**Background**

People who surf, paddle or sail want to be filmed from the air without a pilot. Ordinary camera drones are lost when they land in the water. We want a waterproof camera drone with four rotors and a floating guard ring, which follows its user and can be picked up by hand from the water. We build small consumer aircraft, 50,000 a year of this one.

**Goals**

- Mass 249 g, to stay in the lightest legal class.
- Hover for 23 minutes (0.38 h) on 56 W, at our standard 10.74 V nominal.
- Float, turn itself upright and take off from the water.
- Camera view from 25 degrees above the horizon to straight down, held steady in flight.
- The user changes the battery without tools, and a propeller with a small screwdriver.

**Constraints**

- No larger than 225 mm wide, 230 mm long and 72 mm high.
- Sealed to IP67, in fresh and salt water.
- Works in air up to 35 °C.
- A push of 20 N on the guard ring from outside must not bring it to a blade.
- A hand that grips the body must meet a guard before it reaches the blades between the arms.
- Charges through a standard USB-C plug; the mouth is 8.34 x 2.56 mm.
- The parts we make, without electronics, motors and cells, should cost no more than 25 dollars a set.
- Our tools can have three side movements at most. Assembly is by hand, so every plug must be within reach of fingers.

**Design reasoning**

**What 249 g and 23 minutes demand**

Hovering at 249 g takes 2.44 N, or 0.61 N a rotor. 56 W for 0.38 h is 21.3 Wh. Three lithium polymer cells of 2,013 mAh give 10.74 V x 2.013 Ah = 21.6 Wh and weigh 3 x 23.6 = 71 g. Little mass is left for structure, so parts have to do two jobs. A display and flight keys would add 4 g, and the brief doesn't ask for them, so there are none: a phone sets the flight by radio, and two presses of the battery's power key start it 3 seconds later, when the hand is away.

IP67 means 1 m of water, about 10 kPa. Every seal must press harder than that.

**Four choices that set the layout**

| Question | Taken | Weighed against it | Why that loses |
|---|---|---|---|
| What floats the ring? | Solid closed-cell foam: 90 cm³, 14 g | Hollow moulded ring with 1 mm walls | About 50 mm² of wall x 500 mm = 25 cm³, 28 g; one crack floods it |
| Where do the propellers turn? | Under the arms, with tips 12 to 20 mm above the ground | Above the arms | The blades would turn near 48 mm, so a ring whose top is at 25 mm would have to climb past the body |
| How is the battery housed? | The pack is the roof | Pack under a door | A door of 92 x 48 x 1.2 mm adds 6 g and a second skin |
| How does driver heat leave? | Aluminium plate through the belly | Through the plastic floor | 1.1 mm of plastic under a 7 x 5 mm chip is about 157 K/W; 2.1 W would warm it by over 300 K |

The body bridges the ring from nose to tail. Four arms leave the belly, and the camera sits in a gap at the front of the ring.

**Rotors that run wet**

Four rotating seals would be four leaks and a drag on each shaft. The motors therefore run wet, with coated windings and stainless bearings. Only their wires enter the hull, through potted ports.

The propellers are 70 mm across. 80 mm would cut the ideal hover power by an eighth, but front and rear blades would then meet, as their axes are 80 mm apart. Moving them apart lengthens the ring and the guards, when mass is already short.

The build adds up to 272 g, so I size the drive for 0.67 N a rotor. Ideal power is then 0.67 N x 8.5 m/s = 5.7 W. With blades 60% efficient that is 9.5 W, or 4.5 mN m at about 20,000 rpm. The motor is rated at 6 mN m. At 28,000 rpm thrust and torque double, to 1.3 N and 8.9 mN m, against a peak of 10 mN m. Four motors at 4.5 A and 1.3 A for the electronics make 19.3 A, so the pack's heavy leads are AWG 16.

Each motor leans 7 degrees. The blade tips stay about 6 mm from the ring's inner face.

**Keeping the ring's knocks out of the camera**

The camera turns in a fork of glass-filled nylon, between a gimbal motor and a 4 x 7 x 2.5 mm ball bearing. Two cheeks carry the front of the ring. Each is screwed to posts on the fork, and through a lug and the fork's foot into the belly, so most of the ring's load passes by the tilt bearings.

The camera weighs about 20 g. Even with its centre of mass 5 mm off the axis it needs 1 mN m; the motor is rated at 3. It tilts from 30 degrees up to 90 down, with a stop 5 degrees beyond each end. The camera's lead passes through the hollow pivot and has 50 mm of loose length to take the 120 degrees of twist.

**A battery that seals as it locks**

A foam gasket 2 mm thick surrounds the pack's lower part and is squeezed to 1.3 mm. At that squeeze it presses with 30 kPa, three times the water's pressure. Its 450 mm² push the pack up with about 14 N. Two toes hold the rear. Two hooks, which slide by 3.8 mm, hold the front; their 15 degree ramps draw the pack down the last 0.4 mm. A sprung finger on each hook drops behind a hump and keeps the lock shut.

**Heat out of a sealed hull**

One finned plate serves the processor and one the four motor drivers. Both lie under the belly in the propellers' airflow. I estimate 5.8 K/W for the drivers' plate: 3 W in hover warm it by 17 K, 8.3 W at full power by 48 K. In air of 35 °C that would be 83 °C, so a sensor sits between the drivers and the processor lowers motor power to hold the plate at 60 °C. The plate then still sheds 25 K / 5.8 K/W = 4.3 W, more than hover needs. Screws enter blind threads from inside the hull, so none is a leak path.

**Materials and processes at 50,000 a year**

This volume pays for hard tools. The cost aim decides two things: flat seals are cut from foam sheet instead of being moulded to shape, and the heat sinks are cast instead of milled.

| Pieces | Material | Process | What it asks of the shape |
|---|---|---|---|
| Hull, top shell, cheeks, sockets, rear junction, camera shell | PC-ABS | Injection moulding | Walls of 1.0 to 1.2 mm, draft; the hull uses all three side movements |
| Battery tub and lid | PC-ABS V0 | Injection moulding | A tongue for the ultrasonic weld |
| Arms, guards, camera fork | PA6-GF30 | Injection moulding | Arms open upward, closed by the guard |
| Propellers | PP-GF30 | Injection moulding | Blades 0.85 to 1.2 mm thick, so that they fill |
| Floats | Polyurethane foam, 150 g/l | Shot as a liquid into a mould | Parted round the waist |
| Sliders, hooks | Acetal | Injection moulding | Flat hook, no side movement |
| Heat sinks, camera back | Aluminium A380 | Die casting | Tapered fins and bosses |
| Bezel; camera pivot | Aluminium 6061; stainless 316 | Turning | Turned from one end and parted off; the pivot's mouth is countersunk afterwards |
| Flat gaskets | EPDM foam | Die cutting | Constant thickness |
| USB cover; power key | Silicone; EPDM rubber | Rubber moulding | Shallow, one parting |

Bought, among others: motors, gimbal motor, bearing, camera module, cells, contact blocks, antennas, sensors and screws.

**Wires by hand, then shut**

Each motor's three wires lie in the arm's channel, one above the other, and pass the port singly before they are potted. The top shell's leads have service loops, so the shell can stand beside the open hull while they are plugged in.

The order is: sensors and USB socket into the hull; heat sinks and boards; arms with motors and guards; camera in its fork; plug in and pot; top shell; rear junction, cheeks, sockets and floats; propellers; battery. A sealing hot-melt closes the hull and lets go when warmed. A motor is therefore changed only in our workshop.

**Check against the brief**

| Target | Verdict |
|---|---|
| 225 x 230 x 72 mm | Met: 202 x 206 x 64 mm, and about 210 long with the camera tilted halfway down |
| 249 g | Missed: 272 g |
| 56 W in hover | Missed: 56 W x (272/249)^1.5 = 64 W |
| 23 minutes | Missed: 21.6 Wh / 64 W = 20 minutes |
| 10.74 V | Met: 3 cells in series x 3.58 V = 10.74 V |
| Float | To be tested; I estimate 385 cm³ of displacement for 272 g |
| Turn upright, take off from water | To be tested; the motors can reverse |
| Camera 25 degrees up to straight down | Met: 30 up to 90 down; steadiness to be tested |
| Battery without tools | Met: two thumb sliders |
| Propeller with a screwdriver | Met: two screws each |
| IP67, salt water | To be tested |
| 35 °C air | To be tested; the limit on motor power holds the drivers' plate at 60 °C, where about 83 °C at full power would burn a hand. A long grip on the plate can still hurt, and the limit may cost top speed. That hazard stays open: before release the plate needs a shield against touch that lets the air through. A lower limit isn't enough, as hover alone brings the plate to 35 + 17 = 52 °C, which still burns in a long grip |
| 20 N on the ring | To be tested; I estimate contact at 25 N |
| Guard against a gripping hand | Met: a finger is about 12 mm thick and would fit a ladder with 14 mm openings. A bar of 1.5 mm down their middle leaves (14 - 1.5) / 2 = 6.3 mm, and one in the 11 mm beside the hull leaves about (11 - 1.5) / 2 = 5 mm. These bars add 1 g and take some of the propellers' air |
| USB-C | Met: the mouth is 8.34 x 2.56 mm, and the arms' feet beside it leave 2 x 7.2 = 14.4 mm for the plug's grip, which is at most 12.35 mm wide |
| 25 dollars | Not costed; die-cut seals and cast sinks serve it. Prices for all the pieces we make must be asked for and added up before release |
| Three side movements | Met: the hull needs three |
| Plugs within reach of fingers | To be tested; all are plugged in with the hull open |

Some weak spots are still to be mended. The aircraft should float about 4 degrees nose down and rest heeled about 13 degrees to one side; to level it for take-off, the floats must sit higher or the heavy parts lower against the heel, and some foam must move from the ring's rear to its front against the dipping nose. The rear junction floods, and drains through two slots. The camera's sensor runs about 40 K warm when the aircraft stands still, so 75 °C in air of 35 °C; we must ask the module's maker for its limit, and may have to switch the camera off on the ground. The battery leads disturb the compass in the tail by about 15% of the Earth's field in hover; they must run closer together, or the processor must subtract the error by the measured current. The first task for the next round, before release, is to take out 23 g. A mass list by piece must show where they can come from; at 249 g and 56 W the pack would last 21.6 Wh / 56 W = 23 minutes, with nothing to spare for the air that the guards' bars take, so hover power must be measured with them fitted. The model doesn't have this saving of 23 g yet.

design.py (build123d, millimetres) builds the pieces and their assembly, and ends with product, the parts list, where each made piece names the folder of its shop programs. Its other words: bodies: what moves as one, the first standing still; joins: how the copies of a body hold; joints: a tree, each at 0 in the pose drawn; after: joints that move first; holds_by: the pair that keeps a setting, or hand, or load; stops: copies that meet at the end of a range; followers: pushed along until they touch; cables: drawn only; order: each copy with the way it comes from, and how far; show: about six seconds of the product at work; comes_out: pulls right out; bends: pressed aside as the other moves; limbs: a latch, tab or flap that bends as part of its piece; yearly: how many are made in a year; spec: the ratings, loads, sizes and flows of such a product; turn: leaves its place by turning; drives: what moves each axis; tools: tool points with their payload; balances: it walks, flies, swims or balances. Part 1 of 3:

FILE: design.py
"""Waterproof camera quadcopter with a floating guard ring: nose toward -y, the origin under the middle of the rotors."""

import functools
import math

from build123d import *


WALL, HULL_WALL, SHELL_WALL = 1.0, 1.1, 1.2  # of the small mouldings, the hull and the battery's tub, the top shell
GAP = 0.1  # at the seams
DRAFT = 0.02  # lean of faces along a mould's pull, 1.15 degrees
PILOT_D, CLEAR_D, BOSS_D, HEAD_ROOM_D = 1.1, 1.6, 3.2, 3.1  # for the 1.4 thread-forming screws

# Body
SEAM_Z, TOP_Z, ROOF_FALL = 40.5, 61.1, 0.006  # where the top shell meets the hull; the roof at its knee, and its fall toward the tail
HALF_W, PLAN_TAPER, FLANK_LEAN = 24, 0.01, 0.06
CREASE_REAR_X, CREASE_X, CROWN, BEVEL = 15.4, 17.9, 0.3, 25  # the roof's creases, its crown and the angle of its bevels
KNEE_Y, KNEE_R, FORE_SLOPE, FORE_RUN = -42, 8, 27.5, 24.6
BROW_R, NOSE_SLOPE = 20, 34
NOSE_Y, NOSE_Z, NOSE_SEAM_LEAN = -80.8, 39.8, 0.79  # the seam between the top shell and the cheeks
SKIRT = [(-36, SEAM_Z), (-48, 39.2), (-57, 35.7), (-64.5, 31.5), (-72, 25.8)]  # the nose's lower edge
RECESS = [(17.1, -80.8), (14.8, -78.6), (0, -79.7)]  # the camera's gap in the nose
TAIL_FROM_Y, TAIL_Y, TAIL_R = 53.7, 78.3, 23.2
DISC_Y, DISC_Z, DISC_R = 75.8, 64, 17.7
FLARE = [(0, 0), (0.8, -1.6), (2.1, -3), (4, -4)]  # from the disc's rim down to the roof
GROOVE_DEPTH = 0.3
TAIL_GROOVE_Z, TAIL_GROOVE_PITCH, TAIL_GROOVE_W, TAIL_GROOVES = 41.6, 2.6, 1.4, 8
FLANK_GROOVE_Z, FLANK_GROOVE_PITCH, FLANK_GROOVE_W, FLANK_GROOVES = 42.3, 1.8, 0.9, 4
FLANK_GROOVE_Y = (-25.7, 46.3)
REAR_DRAIN = [(48.3, 41.9), (52.3, 41.9), (51.5, 46.4), (49.4, 46.4)]
FRONT_DRAIN = [(-32, 43), (-28.6, 43), (-29.2, 47.1), (-33.5, 47.1)]
SWITCH_H, SWITCH_GAP = 1.7, 0.15  # the power key's B3U-1000P switch, 1.6 high on its solder, which clicks after 0.15
THIN_BOARD = 0.8

# Battery and its bay
PACK_FRONT_Y, PACK_SEAM_Z, PACK_REAR_Y, PACK_SHOULDER_Z = -37.7, 50, 49.5, 57.9
BAY_HALF_W, BAY_FRONT_Y, BAY_RAKE, SHELF_Z = 22.1, -34.2, 0.19, 41.7
WELL_HALF_W, WELL_Y, WELL_Z, WELL_RAKE = 18.8, (-30.5, 45.8), 36, 0.4
BAY_SCREWS = [(x, y) for x in (-14.3, 14.3) for y in (-20.5, 40)]
BAY_BOSS_Z = 33.6
PACK_FLOOR_Z, PACK_STEP_Z, PACK_PLAY = 36.5, SHELF_Z + 1.3, 0.25
PACK_LEAD_IN, PACK_WALL, TONGUE_W, TONGUE_H = 1, 1.5, 1, 1.2  # the chamfer on the tub's shoulder; the tub's wall above it, and its tongue inside the lid
GASKET = [(2 * (WELL_HALF_W + out), WELL_Y[1] - WELL_Y[0] + 0.5 + 2 * out, 3 + out) for out in (1.8, -0.15)]  # outside, and inside, where it slips over the tub's step
GASKET_Y, GASKET_T = sum(WELL_Y) / 2 - 0.25, 2  # squeezed by 35%, it pushes the battery up with 14 N
TOE_X, TOE_Y, TOE_Z = (17, 20.5), 50.6, (44.8, 46.3)
PACK_PIVOT, PACK_LIFT = (0, 50, TOP_Z), 8
EAR_X, EAR_Y, EAR_Z = 23.9, -24.4, 56.3
NOTCH_X, NOTCH_Y, NOTCH_RAKE, LUG_Y = 20.8, -24.1, 0.22, (-34.4, -31.9)  # the notch's raked end swings past the open hook
STEM_Y, STEM_Z, LOCK_TRAVEL = (-34.6, -29.5), (52, 54), 3.8
HOOK_X, HOOK_T, HOOK_RIM, HOOK_RAMP = 21.75, 1.4, 0.7, (1.7, 15)  # the plate's middle, thickness and rim round the stem; its ramp's length and angle
LEG_Y, FINGER_Z, FINGER_T, FINGER_R = (-29.3, -27.7), (42.7, 43.9), 1, 1  # the hook's leg, its sprung finger and the fillet between them
NIB_Y, NIB_Z, NIB_W, DETENT = -33.1, 42, 0.4, 0.5  # the finger's nib, and how far a hump on the shelf lifts it
DETENT_ANGLE, DETENT_LEAD_IN = 50, 7  # the hump's flank that holds the lock shut, and the ramp that the nib climbs on its way there
SLIDER_Y, SLIDER_Z, SLIDER_RIBS = (-37, -23.6), (50.8, 57.6), 6
POWER_Y, POWER_Z, POWER_W, POWER_H, POWER_R, POWER_T = 42.7, 59.6, 20, 11, 3, 0.9
POWER_DISH, LAMP_WINDOW = (5.4, 2.4), (2.2, 0.7)
CELL_W, CELL_L, CELL_T, CELL_Y = 34, 58, 6.7, 3
PACK_BOARD, PACK_BOARD_Y, PACK_BOARD_Z, PACK_SCREW_X = (36, 14), 40.6, 55, 14.8
CONTACT_WAYS = ["VBAT", "VBAT", "KEY", "LAMP", "PRESENT", "SDA_PACK", "SCL_PACK", "GND", "GND"]
CONTACT_Y, CONTACT_W, CONTACT_L, CONTACT_PITCH, CONTACTS, TERMINAL_H = 41, 18.4, 4.6, 2, len(CONTACT_WAYS), 2.5
CONTACT_PLAY, CONTACT_RIM = 0.5, 2.2  # round the contact block in the well's floor; its flange under that floor
CONTACT_GASKET = [(CONTACT_W + 2 * out, CONTACT_L + 2 * out, 0.5 + out) for out in (CONTACT_RIM, 0.05)]  # outside and inside
THERMISTOR, THERMISTOR_X, THERMISTOR_Z = (2, 4, 1), (0, 2.4), 47.7  # on the middle cell's end

# Hull
BELLY_Z, CHINE_Z, LIP_Z, BOW_Y, CHIN = 28, 39, 42.5, -78, ((-74.5, 28), (-78, 32.5))
BELLY_HALF_W, BELLY_TAIL_Y = (21.3, 18.3), 79.5  # at the bow and at the tail
SKEG_Z, SKEG_R, SKEG_Y, SKEG_FRONT_Y = 16.5, 11.8, 81.5, 81.2
SKEG_SCREWS = [(-5, 87.5), (5, 87.5)]
BOARD_Z, BOARD_T = 30.6, 1.0
MAIN_BOARD, MAIN_BOARD_Y = (34, 52), -9
SINK_SCREWS = [(x, y) for x in (-12.5, 12.5) for y in (-28.5, 10.5)]
SINK_Z, SINK_T, FIN_Z, FIN_PITCH, FINS = 26, 1, 24.2, 4.2, {"main": 9, "driver": 7}
SINK_BOSS_Z, SINK_TAP, CHIP_W, CHIP_T, CHIP_PAD_T, CHIP_PAD_SQUEEZE = 23.4, (3.6, 3), 12, 1.0, 1.0, 0.3
FOAM_T, FOAM_GAP = 1.5, 1  # the gaskets of the sinks and of the contact block, free and squeezed
MOTOR_BOARD, MOTOR_BOARD_Y = (33, 50), 54.5
MOTOR_BOARD_SCREWS = [(x, y) for x in (-12.5, 12.5) for y in (50.5, 74.5)]
MOTOR_PLUG_X, MOTOR_PLUG_Y = 5.7, (1.9, 14.1)  # on the motor board, for the rear and the front motors
DRIVER, DRIVER_X = (7, 5), 9.8  # under each plug
DRIVERS = [(side * DRIVER_X, MOTOR_BOARD_Y + y) for y in MOTOR_PLUG_Y[::-1] for side in (1, -1)]
SINKS = {"main": ((37, 52), MAIN_BOARD_Y, SINK_SCREWS, (CHIP_W, CHIP_W), [(0, MAIN_BOARD_Y)], 3.1),  # plate, its middle, screws, chip, the chips' places, the gasket's width
         "driver": ((35, 34), 62.5, MOTOR_BOARD_SCREWS, DRIVER, DRIVERS, 2.3)}
BOARD_POSTS = [(x, CONTACT_Y) for x in (-7, 7)]  # they bear the motor board under the battery's contacts
STRAP_W, STRAP_ROOT_Y, STRAP_PEG_Y, STRAP_PEG_D, STRAP_EYE_D = 4, 38, 42.5, 2, 6  # the USB cover's tether
USB_Y, USB_W, USB_H, USB_L, USB_PLUG_L, USB_COLLAR_H = 23.5, 8.94, 3.26, 7, 2.5, 3  # USB-C receptacle, mouth 8.34 x 2.56
USB_DEPTH, USB_TONGUE_L, USB_PROUD = 6.2, 4.45, 1  # its depth and its tongue to USB Type-C, and how far its mouth stands out of the belly
SENSOR_Y, RADAR_X, SPEAKER_X, VENT_Y = -57, -11.8, 11.8, -41
ODOMETRY, RADAR, SPEAKER, NEST_H = (8.5, 8.5), (10, 12), (9, 16), 0.8  # each lies in a nest on the hull's floor
MIC_Y, MIC_Z = 1, 32.5
LEAD_D, PORT_D, BOW_PORT = 1.2, 3, (20.3, 33.8)  # the leads of the camera and the tilt motor; their slim plugs pass the ports end first
PHASE_D, PHASE_PITCH, FLANK_PORT_D, PORT_Z, PORT_LEAN = 0.85, 0.95, 3.4, 33.2, 22  # a motor's three wires and their port in the leaning flank
POTTING_L, POTTING_PLAY = 1.8, 0.04  # the resin in a port, and its bond line
FORK_SCREW = (14.8, 35.2)
NOTCH_D = 4  # of the boards, round the bay's bosses
LINK_X, LINK_IN, CHARGE_PLUG_X = -4, 3, 8.4  # the flex jumper between both boards, with its plugs that far from their edges; the plug of the USB socket
PLUGS = {"camera": (-6.4, -23, 0), "tilt": (4.4, -23, 0), "odometry": (-7.6, -16.6, 0), "radar": (-6.6, -10.8, -90), "speaker": (6.6, -10.8, 90),
         "left antenna": (13.6, -5, 0), "right antenna": (-13.6, -5, 0), "gnss": (-8.3, 9.4, 180)}  # on the main board: x, y and the turn of the mouth from -y
CELL_WIRE_X, PACK_WIRE_X, PACK_WIRE_Y = (-10.8, -7.8, -5.9, -3), (-10.8, 10.8), 4.6  # holes in the battery board, for the cells and for the terminal
PACK_PLUG = (8, -3.6)  # under the battery board, for the terminal's five signal wires
GNSS_Z, GNSS_D, GNSS_SCREW_X, PATCH_W, PATCH_T = 56.5, 32, 13.2, 18, 4
ANTENNA, ANTENNA_AT, ANTENNA_LEAN = (16, 4.5, 0.15), (20.3, 63.5, 53.5), (0.06, 0.12)  # a radio antenna, the middle of its land in the tail, and how that leans inward along y and z

# Ring: the crest line of one float, and its sections as (outer bulge, inner bulge, top, bottom)
RING_MID_Z, CHEEK_X, SOCKET_X, FLOAT_X, COVER_X, JUNCTION_X = 15, 17.1, 31.8, 45, 19.5, 24.4
CREST = [(FLOAT_X, -92.8), (59.4, -87.7), (72.7, -79.4), (83.5, -68), (90.1, -53.8), (92.5, -37), (92.6, -15), (92.6, 10), (92.2, 35), (90.1, 53.8), (84, 68.4), (73.2, 78.8), (59.7, 84.8), (43, 87.5), (JUNCTION_X, 88)]
RING = (8, 2.9, 25.2, 4.6)
FLOAT_FRONT, FLOAT_REAR, SOCKET_ROOT, SOCKET_CREST_Y = (8.2, 2.9, 27.2, 5.4), (7.6, 4.6, 25.3, 5.4), (10.7, 3.6, 29.3, 4.9), -92.6
TENON = 6.5
RIB_FIRST, RIB_PITCH, RIBS, RIB_SLANT, RIB_Z, RIB_R = 12.6, 6.1, 31, 0.98, (9.6, 21.4), 0.6
FIN = [(18, 90.6, 99.2, -37, -8), (23, 90.3, 99.2, -33, -10.5), (27, 90.6, 98.2, -29.5, -13), (31, 91.2, 96.8, -26, -15.2), (32.9, 92, 95.6, -24, -16.8), (33.4, 93, 94.6, -22, -18.6)]  # z, x from, x to, y from, y to
COVER_Z = 14
CHEEK_CREASE_X = 24.4
CHEEK_EDGE = [(-104.2, 15), (-103.2, 20.8), (-100.5, 25.6), (-96.9, 29.1), (-91.5, 32.7), (-84, 37.6), (-75, 43.6), (-66, 40), (-67.6, 30), (-76.6, 17.5), (-83.2, 9), (-87.8, 5.4), (-92.6, 4.5), (-97, 5.3), (-100.7, 7.5), (-103.3, 10.7)]
CHEEK_CREASE = [(-103.8, 15), (-102.9, 20.7), (-100.35, 25.45), (-96.8, 28.75), (-91.5, 30.9), (-84.5, 34.3), (-76, 39.4), (-67.5, 36.5), (-69.2, 28.6), (-77, 17.5), (-83.5, 9.1), (-88, 5.5), (-92.6, 4.7), (-96.9, 5.5), (-100.45, 7.7), (-102.95, 10.85)]
CHEEK_BLEND = [(CHEEK_CREASE_X, 0), (24.7, 0.22), (25.2, 0.44), (26.1, 0.65), (27.6, 0.83), (29.6, 0.94), (SOCKET_X, 1)]  # x, and how far the section has become the ring's
CHEEK_SCREWS = [(-95, 9.7), (-98.8, 16)]
CHEEK_LUG_SCREW, CHEEK_LUG_T, CHEEK_LUG_X = (19.6, -69.6), 1.2, 22.8  # through the cheek's lug and the fork's foot into the belly
COLLAR, KEEL_FOOT = 2.5, (21.6, 90)
KEEL_DRAIN, KEEL_DRAIN_X = (7, 3), 14  # a slot each side lets the water out of the hollow junction

# Supply
PACK_VOLTS, MOTOR_AMPS, SYS_AMPS = 10.74, 4.5, 1.3
PEAK_AMPS = 4 * MOTOR_AMPS + SYS_AMPS

# Rotors
POD_X, POD_Y, POD_Z, POD_R, POD_LEAN, GUARD_LEAN = 50.5, 40, 32.3, 8.8, 7, 14
CAP_H, POD_H, MOUNT_Z = 2, 7, -4.8  # down the motor's axis from the cap's top
ARM_W, ARM_DEPTH, ARM_WALL, REAR_SWEEP = 4.4, 10.1, 0.9, 24
ARM_SCREW_X, FOOT_X, FOOT_T, FOOT_TAPER, FOOT = (9.5, 14.8), 7.2, 3.2, 4.5, [(-3.5, 0.8), (0.5, 4), (14, 4)]  # half the foot's outline, along the arm from its inner screw
ARM_ROOT_W, ARM_FLARE, ARM_BULKHEAD = 7.4, (7, 1.5), 2.4  # under the hull's flank an arm widens to its foot, from and to that far off the belly's edge, and is shut by a wall
RAIL_W, RAIL_X, RUNG_Y, RUNG_SWEEP = 1.5, (-0.3, -8.05, -15.8, -22), (-10.7, 13.5), 12.3  # the rails stand too close for a finger, and the last one halves the gap beside the hull
CAP_SLOT_R, CAP_SLOT_W, CAP_SLOT_ARC = (3.1, 5.3), 0.6, 75
BELL_D, BELL_Z, SEAT_Z, SHAFT_D = 17.2, -7.3, -13.5, 1.5
STATOR_D, STATOR_Z, MOUNT_PCD, PROP_SCREW_PITCH = 13.4, (-11.3, -7.9), 8.5, 5
HUB_D, HUB_H, HUB_WEB, HUB_WALL, PROP_PITCH, BLADES = 12.4, 5.5, 1.6, 1.1, 42, 4
PROP_D, BLADE_ROOT, BLADE_CAMBER = 70, 5.4, 0.04
BLADE = [(5, 1.2), (6.2, 1.1), (7.2, 1.05), (8, 1), (8.2, 0.95), (8, 0.95), (7.4, 0.95), (6.5, 0.9), (5, 0.9), (2.4, 0.85)]  # chord and thickness, evenly from root to tip; thick enough to fill
AEROFOIL = [(0.02, 0.5), (0.1, 0.9), (0.3, 1), (0.6, 0.98), (0.85, 0.8), (1, 0.3)]  # share of the chord behind the round nose, and share of the thickness there

# Camera
TILT_Y, TILT_Z, TILT_RANGE = -91, 21.3, (-30, 90)  # about +x: 30 degrees up to 90 down
CAMERA_HALF_W, CAMERA_HALF_H, CAMERA_FRONT, CAMERA_SPLIT, CAMERA_BACK = 16.4, 12.9, -12.7, 4.6, 10
LENS_R, LENS_HOLE, BEZEL_D, BEZEL_BORE, BEZEL_H, BEZEL_SEAT = 12.2, 18, 22.6, 21.2, 1.7, 1.5
WINDOW_D, WINDOW_T, WINDOW_PLAY = 21.6, 0.6, 0.12
TOP_PANEL, PANEL_STEP = [(7.6, -5), (9.6, 1), (9.7, 6)], 0.15
BARREL = [(-2, -13.2), (-7.5, -13), (-11, -11.7), (-12.3, -6), (-11.2, 0), (-7.3, 5), (-2, 7.3)]  # the camera's flanks, about its axis
BACK_WALL, HUB_X, MODULE_Y, MODULE_SCREW = 1.1, 12, 2, (11.4, -6.2)
FORK_X, FORK_T = 17.2, 1.1
FORK = [(-78, 37.4), (-82, 36.6), (-91, 30.9), (-96.5, 27.3), (-100.5, 22), (-102.2, 15.5), (-100.6, 10.4), (-96.3, 7), (-91, 6.5), (-86, 9.5), (-78.5, 19), (-73.5, 26), (-73.5, 27.8), (-74.6, 27.8), (-78.1, 32.3)]
FORK_RIBS = [[(-98.8, 16), (-95, 9.7), (-90.8, 7.5), (-86.5, 10.2), (-79.1, 19.5), (-74.3, 26.3)],  # on each plate, from the cheek's posts to the hull
             [(-95, 9.7), (-88.5, 12.2), (-86.2, 14.7), (-82.4, 21), (-81.4, 27), (-79.1, 31.4)], [(-79.1, 31.4), (-74.9, 26.3)]]
FORK_KNOTS = [((-79.1, 31.4), 1.8), ((-74.4, 26.4), 2.2), ((-84.8, 13.6), 2.2)]
FORK_RIB_T, FORK_RIB_X, FORK_FOOT_T, FORK_FOOT_Y = 1.2, 21.5, 1.6, (-74.6, -67.4)
GRILLE_Z, GRILLE_Y, GRILLE_RIBS, GRILLE_PITCH = (33, 39.2), -80.9, 6, 4.9
TILT_D, TILT_X, TILT_EAR_R, TILT_EARS, TILT_SHAFT_D = 12, (17.5, 21.7, 22.9), 8.2, (-54, 36), 3
STOP_AT, STOP_R, STOP_HALF, STOP_BEYOND = 190, 7.2, 5, 5  # the tilt rotor's lug: its angle, reach and half its arc; it meets the fork that many degrees beyond the range
CAMERA_PAD, MODULE_BACK = (10, 10, 3.5), 6  # the pad between the module and the metal back
IDLER_D, IDLER_OUT_D, IDLER_W, IDLER_BORE, IDLER_X = 4, 7, 2.5, PORT_D, 18.4  # bearing MR74
PIVOT_D, PIVOT_L, PIVOT_CHAMFER, PIVOT_MOUTH, PIVOT_HEAD = 3.99, 9.5, 0.3, 0.5, (5, 0.6)

BOTH = (1, -1)
LOW = (Align.CENTER, Align.CENTER, Align.MIN)
HIGH = (Align.CENTER, Align.CENTER, Align.MAX)


def sin(degrees):
    return math.sin(math.radians(degrees))


def cos(degrees):
    return math.cos(math.radians(degrees))


def tan(degrees):
    return math.tan(math.radians(degrees))


def ruled(*wires):
    return Solid.make_loft(list(wires), ruled=True)


def across(points, x0=-40, x1=40):
    """A prism along x through (y, z) corners."""
    return Solid.extrude(Face(Wire.make_polygon([(x0, y, z) for y, z in points])), (x1 - x0, 0, 0))


def slab(x0, x1, y0, y1, z0, z1):
    return Solid.make_box(abs(x1 - x0), abs(y1 - y0), abs(z1 - z0), Plane((min(x0, x1), min(y0, y1), min(z0, z1))))


def rounded(corners, r):
    """A closed outline with rounded corners."""
    face = Face(Wire.make_polygon(corners))
    return (face.fillet_2d(r, face.vertices()) if r else face).outer_wire()


def frame(x0, x1, y0, y1, z, r):
    return rounded([(x0, y0, z), (x1, y0, z), (x1, y1, z), (x0, y1, z)], r)


def pad(w, l, z0, z1, r=0.0, at=(0, 0), lean=-DRAFT):
    """A block w x l at z0, which grows by lean a side for each millimetre toward z1."""
    (x, y), grow = at, lean * abs(z1 - z0)
    return ruled(*(frame(x - w / 2 - g, x + w / 2 + g, y - l / 2 - g, y + l / 2 + g, z, r and r + g) for z, g in ((z0, 0), (z1, grow))))


def post(start, end, d, lean=-DRAFT):
    """A round boss or core pin, d across at start, which grows by lean a side toward end."""
    way = Vector(end) - Vector(start)
    on = Plane(start, z_dir=way)
    return Solid.make_cone(d / 2, d / 2 + lean * way.length, way.length, on) if lean else Solid.make_cylinder(d / 2, way.length, on)


def loop(points):
    """A smooth closed outline."""
    return Wire([Edge.make_spline([Vector(p) for p in points], periodic=True, parameters=list(range(len(points) + 1)))])


def shrunk(points, by):
    """The corners of an outline that runs clockwise, moved inward."""
    ways = [(b[0] - a[0], b[1] - a[1]) for a, b in zip(points[-1:] + points, points[1:] + points[:1])]
    return [(p[0] + by * w[1] / math.hypot(*w), p[1] - by * w[0] / math.hypot(*w)) for p, w in zip(points, ways)]


def twin(shape):
    """A feature and its mirror image on the other side."""
    return [shape, shape.mirror(Plane.YZ)]


def other_hand(part, about=Plane.YZ):
    with BuildPart() as piece:
        add(part)
        mirror(about=about, mode=Mode.REPLACE)
    return piece.part


# ---------------------------------------------------------------- the skin of the body

def bent(plane, r, angle):
    """Where a plane on the roof comes to lie after a bend toward the nose."""
    centre = plane.origin - plane.z_dir * r
    normal = plane.z_dir.rotate(Axis.X, angle)
    return Plane(centre + normal * r, x_dir=(1, 0, 0), z_dir=normal)


KNEE = Plane((0, KNEE_Y, TOP_Z))
FORE = bent(KNEE, KNEE_R, FORE_SLOPE)
BROW = Plane(FORE.from_local_coords((0, -FORE_RUN, 0)), x_dir=(1, 0, 0), z_dir=FORE.z_dir)
NOSE = bent(BROW, BROW_R, NOSE_SLOPE - FORE_SLOPE)


def flank(y, z):
    """Half the body's width."""
    return HALF_W - PLAN_TAPER * y - FLANK_LEAN * (z - SEAM_Z)


def plan(z, front_y, front_w, rear_w, tail_y, tail_r):
    """A level outline of the body: straight sides and a round tail."""
    half = [(rear_w, TAIL_FROM_Y), (0.72 * rear_w + 0.28 * tail_r, (TAIL_FROM_Y + tail_y) / 2), *((tail_r * cos(a), tail_y + tail_r * sin(a)) for a in (8, 35, 62))]
    points = [*half, (0, tail_y + tail_r), *((-x, y) for x, y in half[::-1])]
    tail = Edge.make_spline([Vector(x, y, z) for x, y in points], [Vector(-PLAN_TAPER, 1, 0), Vector(-PLAN_TAPER, -1, 0)], parameters=[0, 12, 27, 37, 47, 57, 67, 77, 87, 102, 114], scale=False)
    corners = [(-rear_w, TAIL_FROM_Y, z), (-front_w, front_y, z), (front_w, front_y, z), (rear_w, TAIL_FROM_Y, z)]
    return Wire([tail, *(Edge.make_line(a, b) for a, b in zip(corners, corners[1:]))])


def shell_plan(z, inset, front_y=-90):
    up = (z - SEAM_Z) / (DISC_Z - SEAM_Z)
    return plan(z, front_y, flank(front_y, z) - inset, flank(TAIL_FROM_Y, z) - inset, TAIL_Y + (DISC_Y - TAIL_Y) * up, TAIL_R + (DISC_R + 0.7 - TAIL_R) * up - inset)


def roof_section(on, crease, inset):
    """The air above the roof, across the body."""
    edge, sky = 28, 30
    crease -= inset * tan(BEVEL / 2)
    low = -CROWN - inset - (edge - crease) * tan(BEVEL)
    corners = [(crease, 0, -CROWN - inset), (edge, 0, low), (edge, 0, sky), (-edge, 0, sky), (-edge, 0, low), (-crease, 0, -CROWN - inset)]
    points = [on.from_local_coords(c) for c in corners]
    return Wire([*(Edge.make_line(a, b) for a, b in zip(points, points[1:])), Edge.make_three_point_arc(points[-1], on.from_local_coords((0, 0, -inset)), points[0])])


@functools.cache
def above_roof(inset):
    """All that lies above the roof: level over the battery, then down two slopes to the nose."""
    section = lambda on: Face(roof_section(on, CREASE_X, inset))
    with BuildPart() as air:
        add(ruled(roof_section(Plane((0, 110, TOP_Z - ROOF_FALL * (110 - KNEE_Y))), CREASE_REAR_X, inset), roof_section(KNEE, CREASE_X, inset)))
        revolve(section(KNEE), Axis(KNEE.origin - KNEE.z_dir * KNEE_R, (1, 0, 0)), FORE_SLOPE)
        extrude(section(FORE), FORE_RUN, dir=-FORE.y_dir)
        revolve(section(BROW), Axis(BROW.origin - BROW.z_dir * BROW_R, (1, 0, 0)), NOSE_SLOPE - FORE_SLOPE)
        extrude(section(NOSE), 45, dir=-NOSE.y_dir)
    return air.part


@functools.cache
def turret(inset):
    """The raised antenna disc with its flare."""
    points = [(DISC_R + r - 0.75 * inset, DISC_Z + z - inset * (0.75 if r else 1)) for r, z in FLARE]
    with BuildPart() as dome:
        with BuildSketch(Plane.XZ.offset(-DISC_Y)):
            with BuildLine():
                Spline(*points)
                Polyline(points[-1], (DISC_R + 12 - inset, DISC_Z - 8.5 - inset), (DISC_R + 12 - inset, 45), (0, 45), (0, DISC_Z - inset), points[0])
            make_face()
        revolve(axis=Axis((0, DISC_Y, 0), (0, 0, 1)))
    return dome.part.rotate(Axis((0, DISC_Y, 0), (0, 0, 1)), 90)


@functools.cache
def skin(inset=0.0):
    """Nose, battery and tail as one solid, running on below the seam."""
    with BuildPart() as body:
        add(ruled(shell_plan(22 - inset, inset, -90 - inset), shell_plan(66, inset, -90 - inset)))
        add(above_roof(inset) - turret(inset), mode=Mode.SUBTRACT)
    return body.part


@functools.cache
def below_seam():
    """All below the top shell's lower edge and ahead of its seam with the cheeks."""
    with BuildPart() as below:
        with BuildSketch(Plane.YZ):
            with BuildLine():
                Spline(*SKIRT, tangents=[(-1, 0), (-0.78, -0.62)])
                Polyline(SKIRT[-1], (SKIRT[-1][0], 10), (115, 10), (115, SEAM_Z), SKIRT[0])
            make_face()
        extrude(amount=40, both=True)
        add(nose_side(0, -1))
    return below.part


def nose_side(gap, side):
    """All ahead of (-1) or behind (1) the seam between the top shell and the cheeks."""
    ends = [(NOSE_Y - gap + NOSE_SEAM_LEAN * (NOSE_Z - z), z) for z in (12, 55)]
    return across([*ends, *((NOSE_Y + 45 * side, z) for _, z in ends[::-1])])


def hull_plan(z, inset):
    up = min((z - BELLY_Z) / (CHINE_Z - BELLY_Z), 1)
    mix = lambda low, high: low + (high - low) * up
    (front, rear), level = BELLY_HALF_W, 1.12 * inset
    return plan(z, BOW_Y + inset + 0.01 * (SEAM_Z - z), mix(front, flank(BOW_Y, SEAM_Z)) - level, mix(rear, flank(TAIL_FROM_Y, SEAM_Z)) - level, mix(BELLY_TAIL_Y, TAIL_Y), mix(rear, TAIL_R) - level)


@functools.cache
def hull_skin(inset=0.0):
    """The hull from its belly up past the seam, without the skeg."""
    (y0, z0), (y1, z1) = CHIN
    back = inset * math.dist(*CHIN) / (z1 - z0)
    low, high = (2 * y0 - y1 + back, 2 * z0 - z1), (2 * y1 - y0 + back, 2 * z1 - z0)
    with BuildPart() as body:
        add(ruled(hull_plan(BELLY_Z + inset, inset), hull_plan(CHINE_Z, inset), hull_plan(45 + inset, inset - 0.1)))
        add(across([low, high, (y1 - 5, high[1]), (y1 - 5, low[1])]), mode=Mode.SUBTRACT)  # the chin
    return body.part


def skeg(inset=0.0, top=BELLY_Z + 0.5):
    """The hull's foot on the ring's rear junction."""
    mix = lambda low, high, z: low + (high - low) * (z - SKEG_Z) / (BELLY_Z - SKEG_Z)
    circle = lambda z: Wire.make_circle(mix(SKEG_R, BELLY_HALF_W[1] - 0.6, z) - 1.3 * inset, Plane((0, mix(SKEG_Y, BELLY_TAIL_Y, z), z), x_dir=(0, -1, 0), z_dir=(0, 0, 1)))
    return ruled(circle(SKEG_Z + inset), circle(top)) & across([(SKEG_FRONT_Y + 1.2 * inset + 0.3, 10), (110, 10), (110, 35), (SKEG_FRONT_Y + 1.2 * inset - 0.3, 35)])


# ---------------------------------------------------------------- top shell

def bay_half(y, z):
    return BAY_HALF_W - PLAN_TAPER * y + 0.015 * (z - SHELF_Z)


def bay_front(z):
    return BAY_FRONT_Y - BAY_RAKE * (z - SHELF_Z)


def bay_rear(shift=0.0):
    """The bay's rear wall, from the shelf up: it follows the battery's slanted seam."""
    return [(PACK_REAR_Y - 0.2 + shift, SEAM_Z), (PACK_REAR_Y + shift, PACK_SEAM_Z), (TAIL_FROM_Y + shift, PACK_SHOULDER_Z), (TAIL_FROM_Y + 0.2 + shift, TOP_Z + 1.5)]


def bay_block(wall):
    """The bay with a bulkhead at each end."""
    return across([(bay_front(SEAM_Z) - wall, SEAM_Z), *bay_rear(1.1 * wall), (bay_front(TOP_Z + 1.5) - 1.3 - wall, TOP_Z + 1.5)])


def bay_room():
    """The room for the battery above the shelf."""
    level = lambda z: rounded([(side * bay_half(y, z), y, z) for side, y in ((-1, bay_front(z)), (1, bay_front(z)), (1, 58), (-1, 58))], 0)
    return ruled(level(SHELF_Z), level(TOP_Z + 1)) & across([(-45, SEAM_Z), *bay_rear(), (-45, TOP_Z + 1.5)])


def well(inset, z0, z1):
    """The dry well under the battery's gasket."""
    level = lambda z: frame(-(w := WELL_HALF_W - inset - 0.04 * (SHELF_Z - z)), w, WELL_Y[0] + 1.08 * inset + WELL_RAKE * (SHELF_Z - z), WELL_Y[1] - inset - 0.04 * (SHELF_Z - z), z, 3 - inset)
    return ruled(level(z0), level(z1))


def lid_zone(gap):
    """What the battery's lid takes of the body's skin."""
    rear = [(y - gap, max(z, PACK_SEAM_Z + gap)) for y, z in bay_rear()[1:]]
    return across([(PACK_FRONT_Y + gap - 0.1, TOP_Z + 1.5), (PACK_FRONT_Y + gap + 0.1, EAR_Z + gap), (EAR_Y + gap - 0.7, EAR_Z + gap), (EAR_Y + gap + 0.2, PACK_SEAM_Z + gap), *rear])


def flank_windows():
    """The drains, the pockets for the battery's toes and the sliders' slots, on the +x side."""
    outline = lambda points, x, grow: rounded([(x, y, z) for y, z in shrunk(points, grow)], 0.5)
    drains = [ruled(outline(points, x0, 0), outline(points, 27, 0.02 * (27 - x0))) for points, x0 in ((REAR_DRAIN, TOE_X[0] - 0.6), (FRONT_DRAIN, BAY_HALF_W))]
    return [*drains, slab(NOTCH_X, 27, STEM_Y[0], STEM_Y[1] + LOCK_TRAVEL, STEM_Z[0] - GAP, STEM_Z[1] + GAP)]


def grooves():
    """The grip grooves round the tail and along the flanks."""
    cuts = []
    for k in range(TAIL_GROOVES):
        z = TAIL_GROOVE_Z + k * TAIL_GROOVE_PITCH
        start = TAIL_FROM_Y + 0.6 + 13 * max(k - 5.4, 0)
        cuts.append(slab(-30, 30, start, 110, z, z + TAIL_GROOVE_W) - ruled(shell_plan(z - 1, GROOVE_DEPTH), shell_plan(z + 3, GROOVE_DEPTH)))
    for k in range(FLANK_GROOVES):
        z = FLANK_GROOVE_Z + k * FLANK_GROOVE_PITCH
        y0, y1 = FLANK_GROOVE_Y[0], FLANK_GROOVE_Y[1] + 0.5 * k
        cuts += twin(Solid.extrude(Face(Wire.make_polygon([(flank(y0, z) - GROOVE_DEPTH, y0, z), (27, y0, z), (27, y1, z), (flank(y1, z) - GROOVE_DEPTH, y1, z)])), (0, 0, FLANK_GROOVE_W)))
    return cuts


def screw_pockets():
    return [post((x, y, BAY_BOSS_Z + WALL), (x, y, WELL_Z + 1), HEAD_ROOM_D, DRAFT) for x, y in BAY_SCREWS]


def detent_hump():
    """On the shelf, behind the nib of the shut +x lock; the open lock's nib rests on its ramp."""
    flank_y = lambda z: NIB_Y + NIB_W / 2 + (z - NIB_Z) / tan(DETENT_ANGLE)
    foot, crest = SHELF_Z - 0.1, NIB_Z + DETENT
    return across([(flank_y(foot), foot), (flank_y(crest), crest), (flank_y(crest) + (crest - foot) / tan(DETENT_LEAD_IN), foot)], NOTCH_X + 0.3, BAY_HALF_W + 0.8)


def make_top_shell():
    """Nose, battery bay and antenna tail in one moulding."""
    with BuildPart() as room:
        add(skin(SHELL_WALL))
        add(slab(-30, 30, PACK_REAR_Y, 110, SEAM_Z - 1, 70) - ruled(*(shell_plan(z, SHELL_WALL + GROOVE_DEPTH) for z in (SEAM_Z - 2, 71))), mode=Mode.SUBTRACT)  # thicker behind the tail's grooves
        add(bay_block(SHELL_WALL), mode=Mode.SUBTRACT)  # the bay and its bulkheads
        add(twin(pad(14, 4.6, SEAM_Z, PACK_SHOULDER_Z, 0, (TOE_X[0] + 5.5, 51.1), 0.012)), mode=Mode.SUBTRACT)  # round the toes' pockets
        add(twin(antenna_place(1) * slab(-ANTENNA[0] / 2 - 0.5, ANTENNA[0] / 2 + 0.5, -ANTENNA[1] / 2 - 0.5, 10, -3, 0)), mode=Mode.SUBTRACT)  # the antennas' flat lands, which run up into the roof
    with BuildPart() as shell:
        add(skin())
        add(room.part, mode=Mode.SUBTRACT)
        add(below_seam(), mode=Mode.SUBTRACT)
        add(well(-SHELL_WALL, WELL_Z - SHELL_WALL, SEAM_Z + 0.5))
        add([post((x, y, BAY_BOSS_Z), (x, y, WELL_Z - 0.5), HEAD_ROOM_D + 1.9, DRAFT) for x, y in BAY_SCREWS])
        add(twin(ruled(*(Wire.make_polygon([(x, PACK_FRONT_Y + 0.6, PACK_SEAM_Z + 0.3), (x, EAR_Y - 0.1, PACK_SEAM_Z + 0.3), (x, EAR_Y - 0.1, EAR_Z - 0.1), (x, PACK_FRONT_Y + 0.6, EAR_Z - 0.1)]) for x in (23, EAR_X)))))  # the sliders' tracks
        add(lid_zone(0), mode=Mode.SUBTRACT)
        add(bay_room(), mode=Mode.SUBTRACT)
        add(twin(detent_hump()))
        add(well(0, WELL_Z, SHELF_Z + 0.5), mode=Mode.SUBTRACT)
        add(screw_pockets(), mode=Mode.SUBTRACT)
        add([post((x, y, BAY_BOSS_Z - 1), (x, y, WELL_Z), CLEAR_D, 0) for x, y in BAY_SCREWS], mode=Mode.SUBTRACT)
        add(pad(CONTACT_W + 2 * CONTACT_PLAY, CONTACT_L + 2 * CONTACT_PLAY, WELL_Z - 2, WELL_Z + 1, 1, (0, CONTACT_Y), 0), mode=Mode.SUBTRACT)
        add([cut for side in flank_windows() for cut in twin(side)], mode=Mode.SUBTRACT)
        add(grooves(), mode=Mode.SUBTRACT)
        with BuildSketch(Plane.XY.offset(30)):  # the camera's gap
            with BuildLine():
                (x0, y0), (x1, y1), middle = RECESS
                Polyline((x1, y1), (x0, y0), (x0, y0 - 8), (-x0, y0 - 8), (-x0, y0), (-x1, y1))
                ThreePointArc((-x1, y1), middle, (x1, y1))
            make_face()
        extrude(amount=20, mode=Mode.SUBTRACT)
        add(twin(post((GNSS_SCREW_X, DISC_Y, GNSS_Z + THIN_BOARD), (GNSS_SCREW_X, DISC_Y, DISC_Z - 0.5), BOSS_D - 0.3, DRAFT)))
        add(twin(post((GNSS_SCREW_X, DISC_Y, GNSS_Z), (GNSS_SCREW_X, DISC_Y, GNSS_Z + 5.5), PILOT_D, 0)), mode=Mode.SUBTRACT)
    return shell.part


# ---------------------------------------------------------------- hull

def arm_y(x, rear):
    """Where an arm's middle crosses x."""
    return POD_Y - (POD_X - x) * tan(REAR_SWEEP) if rear else -POD_Y


ARM_SCREWS = [(side * x, arm_y(x, rear)) for rear in (False, True) for side in BOTH for x in ARM_SCREW_X]
LUG_SCREWS = [(side * CHEEK_LUG_SCREW[0], CHEEK_LUG_SCREW[1]) for side in BOTH]
NESTS = [(0, ODOMETRY), (RADAR_X, RADAR), (SPEAKER_X, SPEAKER)]
PORTS = [(20.55, arm_y(21.3, True)), (21.55, -POD_Y)]  # the middle of the hull's wall at each arm's lead


def hull_side_holes():
    """Lead ports along x on the +x side."""
    return [post((x - 2.2, y, PORT_Z), (30, y, PORT_Z), FLANK_PORT_D, 0) for x, y in PORTS]


def mic_hole():
    return post((-19, MIC_Y, MIC_Z), (-30, MIC_Y, MIC_Z), 1, 0)


def hull_bow_holes():
    """Lead ports and screw holes along y on the +x side."""
    (x, z), (sx, sz) = BOW_PORT, FORK_SCREW
    return [post((x, BOW_Y + 2, z), (x, BOW_Y - 5, z), PORT_D, 0), post((sx, BOW_Y + 4.2, sz), (sx, BOW_Y - 5, sz), PILOT_D, 0)]


def blind_holes():
    """Screw holes that open under the hull and stay shut inside it."""
    return [post((x, y, BELLY_Z - 1), (x, y, BELLY_Z + 3.8), PILOT_D, 0) for x, y in ARM_SCREWS + LUG_SCREWS] + [post((x, y, SKEG_Z - 1), (x, y, SKEG_Z + 4.4), PILOT_D, 0) for x, y in SKEG_SCREWS]

def make_hull():
    floor = BELLY_Z + HULL_WALL
    with BuildPart() as room:
        add(hull_skin(HULL_WALL))
        add(ruled(*(plan(z, -85, flank(-85, 43) - 2.5 + g, flank(TAIL_FROM_Y, SEAM_Z) - 1.8 + g, TAIL_Y, TAIL_R - 1.8 + g) for z, g in ((BELLY_Z, -0.15), (48, 0.1)))), mode=Mode.INTERSECT)  # leaves a land for the adhesive
        add(skeg(HULL_WALL, floor + 0.3))
    with BuildPart() as hull:
        add(hull_skin())
        add(across([(-90, LIP_Z), (SKIRT[0][0] - 0.7, LIP_Z), (SKIRT[0][0] - 0.6, SEAM_Z), (110, SEAM_Z), (110, 50), (-90, 50)]), mode=Mode.SUBTRACT)
        add((slab(-30, 30, -90, SKIRT[0][0] + 1, 24, 50) - skin(SHELL_WALL + 0.03)) - below_seam().moved(Pos(0, 0, -0.03)), mode=Mode.SUBTRACT)  # the bow reaches up inside the nose
        add(twin(slab(23.2, 30, -90, -69.5, 24, 50) & nose_side(-0.3, -1)), mode=Mode.SUBTRACT)  # inside the cheeks
        add(skeg())
        add(room.part, mode=Mode.SUBTRACT)
        bosses = [(SINK_SCREWS + MOTOR_BOARD_SCREWS, BOARD_Z, 3.8), (BOARD_POSTS, BOARD_Z, 1.6), (BAY_SCREWS, BAY_BOSS_Z, BOSS_D - 0.2), (ARM_SCREWS, BELLY_Z + 5, BOSS_D + 0.4)]
        add([post((x, y, top), (x, y, floor - 0.5), d, DRAFT) for spots, top, d in bosses for x, y in spots])
        add([post((x, y, BELLY_Z + 4.7), (x, y, floor - 0.5), BOSS_D, DRAFT) & hull_skin(0.5) for x, y in LUG_SCREWS])
        add(post((0, STRAP_PEG_Y, SINK_Z + SINK_T + 0.05), (0, STRAP_PEG_Y, BELLY_Z + 0.5), STRAP_PEG_D - 0.04, DRAFT))  # for the eye of the USB cover's strap
        add([pad(w + (2.4 if x else 6), l + 2.4, floor + NEST_H, floor - 0.5, 0.5, (x, SENSOR_Y), DRAFT) for x, (w, l) in NESTS])
        add([pad(w + 0.15, l + 0.15, floor, floor + NEST_H + 0.05, 0, (x, SENSOR_Y), 0.3) for x, (w, l) in NESTS], mode=Mode.SUBTRACT)
        add([post((x, y, SKEG_Z + 5.4), (x, y, SKEG_Z + 0.5), BOSS_D - 0.2, DRAFT) for x, y in SKEG_SCREWS])
        add(twin(pad(3, 4.8, FORK_SCREW[1] + 1.5, BELLY_Z, 0, (FORK_SCREW[0], BOW_Y + 2.8), 0.012) & hull_skin(0.5)))
        add(pad(USB_W + 2.1, USB_H + 2.1, floor + USB_COLLAR_H, floor - 0.5, 2.4, (0, USB_Y), DRAFT))  # collar of the USB socket
        add(blind_holes(), mode=Mode.SUBTRACT)
        add([post((x, y, BOARD_Z + 1), (x, y, BELLY_Z - 1), 1.8, 0) for x, y in SINK_SCREWS + MOTOR_BOARD_SCREWS], mode=Mode.SUBTRACT)
        add([post((x, y, BAY_BOSS_Z + 1), (x, y, floor), PILOT_D, 0) for x, y in BAY_SCREWS], mode=Mode.SUBTRACT)
        add(pad(USB_W + 0.06, USB_H + 0.06, BELLY_Z - 1, floor + 4, 1.5, (0, USB_Y), 0.01), mode=Mode.SUBTRACT)
        with BuildSketch(Plane.XY.offset(BELLY_Z)):  # openings in the belly
            with Locations((0, MAIN_BOARD_Y)):
                RectangleRounded(CHIP_W + 6, CHIP_W + 14, 2)  # for the heat sink's pedestal
            with Locations(*DRIVERS):
                RectangleRounded(DRIVER[0] + 1.6, DRIVER[1] + 1.6, 1)  # for the driver sink's pedestals
            with Locations((0, SENSOR_Y)):
                Circle(2.5)  # for the odometry camera
            with Locations((RADAR_X, SENSOR_Y)):
                RectangleRounded(7, 7, 1)  # for the radar
            with Locations((SPEAKER_X, SENSOR_Y)):
                with GridLocations(0, 3.4, 1, 3):
                    SlotOverall(4.5, 1.2)
            with Locations((0, VENT_Y)):
                Circle(0.75)
        extrude(amount=HULL_WALL + 0.2, mode=Mode.SUBTRACT)
        add([cut for side in hull_side_holes() + hull_bow_holes() for cut in twin(side)] + [mic_hole()], mode=Mode.SUBTRACT)
        add(twin(slab(7, 7.8, BOW_Y - 1, CHIN[0][0], 29.3, 31.2) - hull_skin(0.15)), mode=Mode.SUBTRACT)  # two drip slots under the bow
    return hull.part


def cast_sink(name):
    """Finned plate under the belly, in the propellers' wash; a pedestal reaches up to each chip. but for its edge."""
    (w, l), middle, screws, chip, chips, _ = SINKS[name]
    top = SINK_Z + SINK_T
    with BuildPart() as sink:
        add(pad(w, l, top, SINK_Z, 4, (0, middle), -0.06))
        if name == "driver":
            add(pad(STRAP_EYE_D, 2 * STRAP_EYE_D, top, SINK_Z, 2, (0, STRAP_PEG_Y + STRAP_EYE_D / 2), -0.06))  # keeps the USB cover's strap on its peg
        for k in range(FINS[name]):
            x = (k - (FINS[name] - 1) / 2) * FIN_PITCH
            add(pad(1.25, l - (8 if abs(x) < 15 else 20), SINK_Z + 0.2, FIN_Z, 0.5, (x, middle), -0.06))
        add([post((x, y, SINK_BOSS_Z), (x, y, SINK_Z + 0.2), 3.6, 0.06) for x, y in screws])
        add([post((x, y, BELLY_Z), (x, y, top - 0.2), 3.8, 0.1) for x, y in screws])  # lands that limit the gasket's squeeze
        add([pad(*chip, BOARD_Z - CHIP_T - CHIP_PAD_T + CHIP_PAD_SQUEEZE, top - 0.2, 1, spot, 0.1) for spot in chips])
    return sink.part


def tapped_sink(name):
    depth, tap_depth = SINK_TAP
    with BuildPart() as sink:
        add(cast_sink(name))
        with Locations(*((x, y, BELLY_Z) for x, y in SINKS[name][2])):
            Cylinder(0.8, tap_depth, align=HIGH, mode=Mode.SUBTRACT)  # M1.6
            Cylinder(0.625, depth, align=HIGH, mode=Mode.SUBTRACT)
    return sink.part


def make_heat_sink():
    return tapped_sink("main")


def make_driver_sink():
    """5.8 K/W in the wash: the four drivers' 3 W in hover warm it by 17 K, their 8.3 W at full power by 48 K."""
    return tapped_sink("driver")


def sink_gasket(name):
    """Its outside and its inside."""
    (w, l), *_, width = SINKS[name]
    return (w - 0.4, l - 0.4, 3.8), (w - 0.4 - 2 * width, l - 0.4 - 2 * width, 1.5)


def flat_gasket(outer, inner, thickness):
    with BuildPart() as gasket:
        with BuildSketch():
            RectangleRounded(*outer)
            RectangleRounded(*inner, mode=Mode.SUBTRACT)
        extrude(amount=thickness)
    return gasket.part


def make_sink_gasket():
    return flat_gasket(*sink_gasket("main"), FOAM_T)


def make_driver_gasket():
    return flat_gasket(*sink_gasket("driver"), FOAM_T)


def make_contact_gasket():
    """Seals the contact block's flange against the underside of the well."""
    return flat_gasket(*CONTACT_GASKET, FOAM_T)


def make_lead_potting():
    """Resin round the cores of a lead, in the bow or in the camera's pivot."""
    with BuildPart() as resin:
        Cylinder((PORT_D - POTTING_PLAY) / 2, POTTING_L, align=HIGH)
        Cylinder(LEAD_D / 2, POTTING_L, align=HIGH, mode=Mode.SUBTRACT)
    return resin.part


def in_flank(n0, n1):
    """A layer along the hull's leaning flank, in the frame of a port."""
    return Rot(-PORT_LEAN, 0, 0) * slab(-30, 30, -30, 30, n0, n1)


def make_flank_potting():
    """Resin round each of a motor's three wires, which lie apart in it.."""
    with BuildPart() as resin:
        Cylinder((FLANK_PORT_D - POTTING_PLAY) / 2, 4 * POTTING_L)
        add(in_flank(0.05 - HULL_WALL, 0.05 - HULL_WALL + POTTING_L * cos(PORT_LEAN)), mode=Mode.INTERSECT)
        with GridLocations(0, PHASE_PITCH, 1, 3):
            Cylinder(PHASE_D / 2, 4 * POTTING_L, mode=Mode.SUBTRACT)
    return resin.part


def make_usb_cover():
    """Silicone plug for the USB-C mouth, with a fin to pull it by and a strap that keeps it."""
    eye = STRAP_PEG_Y - USB_Y
    with BuildPart() as cover:
        with BuildSketch():
            RectangleRounded(12, 6, 2.5)
            Rectangle(STRAP_W, eye, align=(Align.CENTER, Align.MIN))
            with Locations((0, eye)):
                Circle(STRAP_EYE_D / 2)
                Circle(STRAP_PEG_D / 2, mode=Mode.SUBTRACT)
            RectangleRounded(USB_W + 0.4, USB_H + 0.4, 1.7, mode=Mode.SUBTRACT)  # a rim round the socket's mouth
        extrude(amount=-FOAM_GAP)
        with BuildSketch(Plane.XY.offset(-USB_PROUD)):
            RectangleRounded(12, 6, 2.5)
        extrude(amount=-FOAM_GAP)
        add(pad(7, 1.4, -USB_PROUD - 0.5, -USB_PROUD - 3.6, 0.6, (0, -1.6)))
        with BuildSketch(Plane.XY.offset(-USB_PROUD)):
            SlotOverall(8.54, 2.76)
            SlotOverall(6.9, 1.1, mode=Mode.SUBTRACT)
        extrude(amount=USB_PLUG_L)
    return cover.part


# ---------------------------------------------------------------- battery

def tub(inset, z0, z1):
    """The battery's lower case between its shoulder and its rim, with a notch at each lock."""
    def level(z):
        front, rear = bay_front(z) + 1.1 + inset, PACK_REAR_Y - 0.5 - DRAFT * (PACK_SEAM_Z - z) - inset
        wide = lambda y: bay_half(y, z) - PACK_PLAY - inset
        notch, step = NOTCH_X - inset - 0.015 * (PACK_SEAM_Z - z), NOTCH_Y + inset + NOTCH_RAKE * (PACK_SEAM_Z - z)
        half = [(notch, front), (notch, step), (wide(step), step), (wide(rear), rear)]
        return Wire.make_polygon([*((x, y, z) for x, y in half), *((-x, y, z) for x, y in half[::-1])])
    return ruled(level(z0), level(z1))


def toe():
    return ruled(*(frame(TOE_X[0] + g, TOE_X[1] - g, TOE_Z[0] + g, TOE_Z[1] - g, 0, 0.3).rotate(Axis.X, 90).moved(Pos(0, y, 0)) for y, g in ((PACK_REAR_Y - 1.1, 0), (TOE_Y, 0.05))))


def along_flank(corners, y0, y1):
    """A strip along the tub's +x flank, through corners that are given as (depth under its outside, z)."""
    return ruled(*(Wire.make_polygon([(bay_half(y, z) - PACK_PLAY - depth, y, z) for depth, z in corners]) for y in (y0, y1)))


def make_battery_tub():
    """The battery's lower case."""
    (y0, y1), rim, rear = LUG_Y, PACK_SEAM_Z + GAP, PACK_REAR_Y - 0.5 - DRAFT * (PACK_SEAM_Z - PACK_STEP_Z)
    lead_in = [(PACK_LEAD_IN + 0.2, PACK_STEP_Z - 0.2), (-0.2, PACK_STEP_Z + PACK_LEAD_IN + 0.2), (-0.2, PACK_STEP_Z - 0.2)]
    tongue = [(PACK_WALL, rim - 0.2), (PACK_WALL, rim + TONGUE_H), (PACK_WALL - TONGUE_W + 0.1, rim + TONGUE_H), (PACK_WALL - TONGUE_W, rim - 0.2)]
    with BuildPart() as case:
        add(tub(0, PACK_STEP_Z, rim))
        add([*twin(along_flank(lead_in, NOTCH_Y, PACK_REAR_Y)), across([(rear - depth, z) for depth, z in lead_in])], mode=Mode.SUBTRACT)
        add(well(PACK_PLAY, PACK_FLOOR_Z, PACK_STEP_Z + 0.2))
        add(twin(across([(y0, rim), (y1 - 0.6, rim), (y1, rim - 0.6 * tan(HOOK_RAMP[1])), (y1 - 0.1, rim - 1.9), (y0 + 0.1, rim - 1.9)], NOTCH_X - 0.5, BAY_HALF_W + 0.2)))  # lugs for the locks' hooks
        add(twin(toe()))
        add(tub(PACK_WALL, PACK_STEP_Z + HULL_WALL, PACK_SEAM_Z + 1), mode=Mode.SUBTRACT)
        add(well(PACK_PLAY + HULL_WALL, PACK_FLOOR_Z + HULL_WALL, PACK_STEP_Z + 1.4), mode=Mode.SUBTRACT)
        add(twin(along_flank(tongue, NOTCH_Y + PACK_WALL, PACK_REAR_Y - 0.5 - PACK_WALL)))  # locates the lid, and is welded to it in shear
        add(twin(post((PACK_SCREW_X, PACK_BOARD_Y, PACK_BOARD_Z), (PACK_SCREW_X, PACK_BOARD_Y, PACK_FLOOR_Z + 0.5), BOSS_D - 0.4, 0.012)))  # posts for the board
        add(twin(post((PACK_SCREW_X, PACK_BOARD_Y, PACK_BOARD_Z + 1), (PACK_SCREW_X, PACK_BOARD_Y, PACK_BOARD_Z - 4), PILOT_D, 0)), mode=Mode.SUBTRACT)
        add(pad(CONTACT_W + 0.1, CONTACT_L + 0.1, PACK_FLOOR_Z - 1, PACK_FLOOR_Z + 2, 0.5, (0, CONTACT_Y), 0), mode=Mode.SUBTRACT)
    return case.part


def lid_room():
    """The lid's inside, over the tub's; it narrows upward."""
    def level(z):
        ends, flanks = WALL + DRAFT * (z - PACK_SEAM_Z), PACK_PLAY + PACK_WALL - TONGUE_W + FLANK_LEAN * (z - PACK_SEAM_Z)
        front, step, rear = bay_front(PACK_SEAM_Z) + 1.1 + ends, NOTCH_Y + ends, PACK_REAR_Y - 0.5 - ends
        half = [(NOTCH_X - ends, front), (NOTCH_X - ends, step), (bay_half(step, PACK_SEAM_Z) - flanks, step), (bay_half(rear, PACK_SEAM_Z) - flanks, rear)]
        return Wire.make_polygon([*((x, y, z) for x, y in half), *((-x, y, z) for x, y in half[::-1])])
    return ruled(level(PACK_SEAM_Z - 1), level(TOP_Z + 1))


def make_battery_lid():
    rim, front = PACK_SEAM_Z + GAP, bay_front(PACK_SEAM_Z) + 1.1
    lips = [across([(PACK_FRONT_Y - 1, rim), (front, rim), (front - 0.13, TOP_Z), (PACK_FRONT_Y - 1, TOP_Z)]),
            across([(PACK_REAR_Y - 0.3, rim - 1), (60, rim - 1), (60, TOP_Z), (PACK_REAR_Y - 0.15, TOP_Z)])]
    with BuildPart() as lid:
        add(skin() & lid_zone(GAP))
        add(pad(2 * NOTCH_X, EAR_Y + 1 - front, rim, EAR_Z + 0.5, 0, (0, (EAR_Y + 1 + front) / 2), 0.012))  # the wall behind the locks
        add([skin(WALL) & room for room in (lid_room(), *lips)], mode=Mode.SUBTRACT)
        add(pad(POWER_W + 2.2, POWER_H + 1.6, POWER_Z - WALL, POWER_Z + 0.4, POWER_R + 0.8, (0, POWER_Y), DRAFT))  # under the power key
        add(pad(POWER_W + 0.2, POWER_H + 0.2, POWER_Z, TOP_Z + 1, POWER_R, (0, POWER_Y), DRAFT), mode=Mode.SUBTRACT)
        add(pad(POWER_W - 4, POWER_H - 3, POWER_Z - 2, TOP_Z, 2, (0, POWER_Y), 0), mode=Mode.SUBTRACT)  # the key's rubber is free over this
    return lid.part


def make_power_key():
    with BuildPart() as key:
        with BuildSketch():
            RectangleRounded(POWER_W - 0.2, POWER_H - 0.2, POWER_R - 0.1)
        extrude(amount=POWER_T)
        add(post((0, 0, 0.2), (0, 0, PACK_BOARD_Z + THIN_BOARD + SWITCH_H + SWITCH_GAP - POWER_Z), 2.4, -0.1))  # stem to the switch
        with BuildSketch(Plane.XY.offset(POWER_T)):
            SlotOverall(*POWER_DISH)
        extrude(amount=-0.08, mode=Mode.SUBTRACT)
        with BuildSketch(Plane.XY.offset(POWER_T)):
            SlotOverall(*LAMP_WINDOW)
        extrude(amount=-0.25, mode=Mode.SUBTRACT)
    return key.part


def make_battery_gasket():
    return flat_gasket(*GASKET, GASKET_T)


@functools.cache
def make_left_slider():
    """Ribbed thumb piece of the +x lock, with its stem through the flank."""
    (y0, y1), (z0, z1), x = SLIDER_Y, SLIDER_Z, EAR_X + GAP
    side = lambda at, g: rounded([(at, y0 + g, z1 - g), (at, y0 + 0.9 + g, z0 + g), (at, y1 + 1.4 - g, z0 + g), (at, y1 - 0.8 - g, z1 - g)], 0.9)
    with BuildPart() as slider:
        add(ruled(side(x, 0), side(x + 3, 0.3)))
        with BuildSketch(Plane.XY.offset(z0 - 1)):  # the scoop ahead of the thumb ridge
            Polygon((x + 0.7, y0 - 1), (x + 1.2, y0 + 1.5), (x + 1.4, y1 - 5), (x + 2.6, y1 - 2.6), (x + 2.6, y1 - 1.4), (x + 1, y1 + 2), (x + 4, y1 + 2), (x + 4, y0 - 1), align=None)
        extrude(amount=10, dir=(0, 0, 1), mode=Mode.SUBTRACT)
        add([post((x + 1.2, y0 + 2.4 + 1.25 * k, z0 + 0.9), (x + 1.2, y0 + 1.7 + 1.25 * k, z1 - 0.9), 0.8, 0) for k in range(SLIDER_RIBS)])
        add(slab(NOTCH_X + 0.25, x + 0.3, *STEM_Y, *STEM_Z))
    return slider.part


def make_right_slider():
    return other_hand(make_left_slider())


def make_lock_hook():
    """Plate on the slider's stem, drawn with the aircraft's y and z as its x and y. Its ramp draws the battery down."""
    front, rear, foot, top = STEM_Y[0] - HOOK_RIM, STEM_Y[1] + HOOK_RIM, PACK_SEAM_Z + GAP, STEM_Z[1] + 1
    (ramp, angle), (leg_front, leg_rear), (low, high) = HOOK_RAMP, LEG_Y, FINGER_Z
    nib_run = (low - NIB_Z) / tan(DETENT_ANGLE)
    with BuildPart() as hook:
        with BuildSketch():
            Polygon((front, foot + ramp * tan(angle)), (front + ramp, foot), (rear, foot), (rear, top), (front, top), align=None)
            with Locations((sum(STEM_Y) / 2, sum(STEM_Z) / 2)):
                Rectangle(STEM_Y[1] - STEM_Y[0] + 0.04, STEM_Z[1] - STEM_Z[0] + 0.04, mode=Mode.SUBTRACT)
        extrude(amount=HOOK_T / 2, both=True)
        with BuildSketch() as leg:
            Polygon((NIB_Y - NIB_W / 2, NIB_Z), (NIB_Y + NIB_W / 2, NIB_Z), (NIB_Y + NIB_W / 2 + nib_run, low), (leg_rear, low), (leg_rear, foot - 3), (rear, foot), (rear, foot + 0.5), (rear - 2.2, foot + 0.5),
                    (leg_front, foot - 3), (leg_front, high), (NIB_Y - NIB_W / 2 - nib_run, high), (NIB_Y - NIB_W / 2 - nib_run, low), align=None)
            fillet(leg.vertices().sort_by_distance((leg_front, high, 0))[0], FINGER_R)
        extrude(amount=FINGER_T / 2, both=True)
    return hook.part
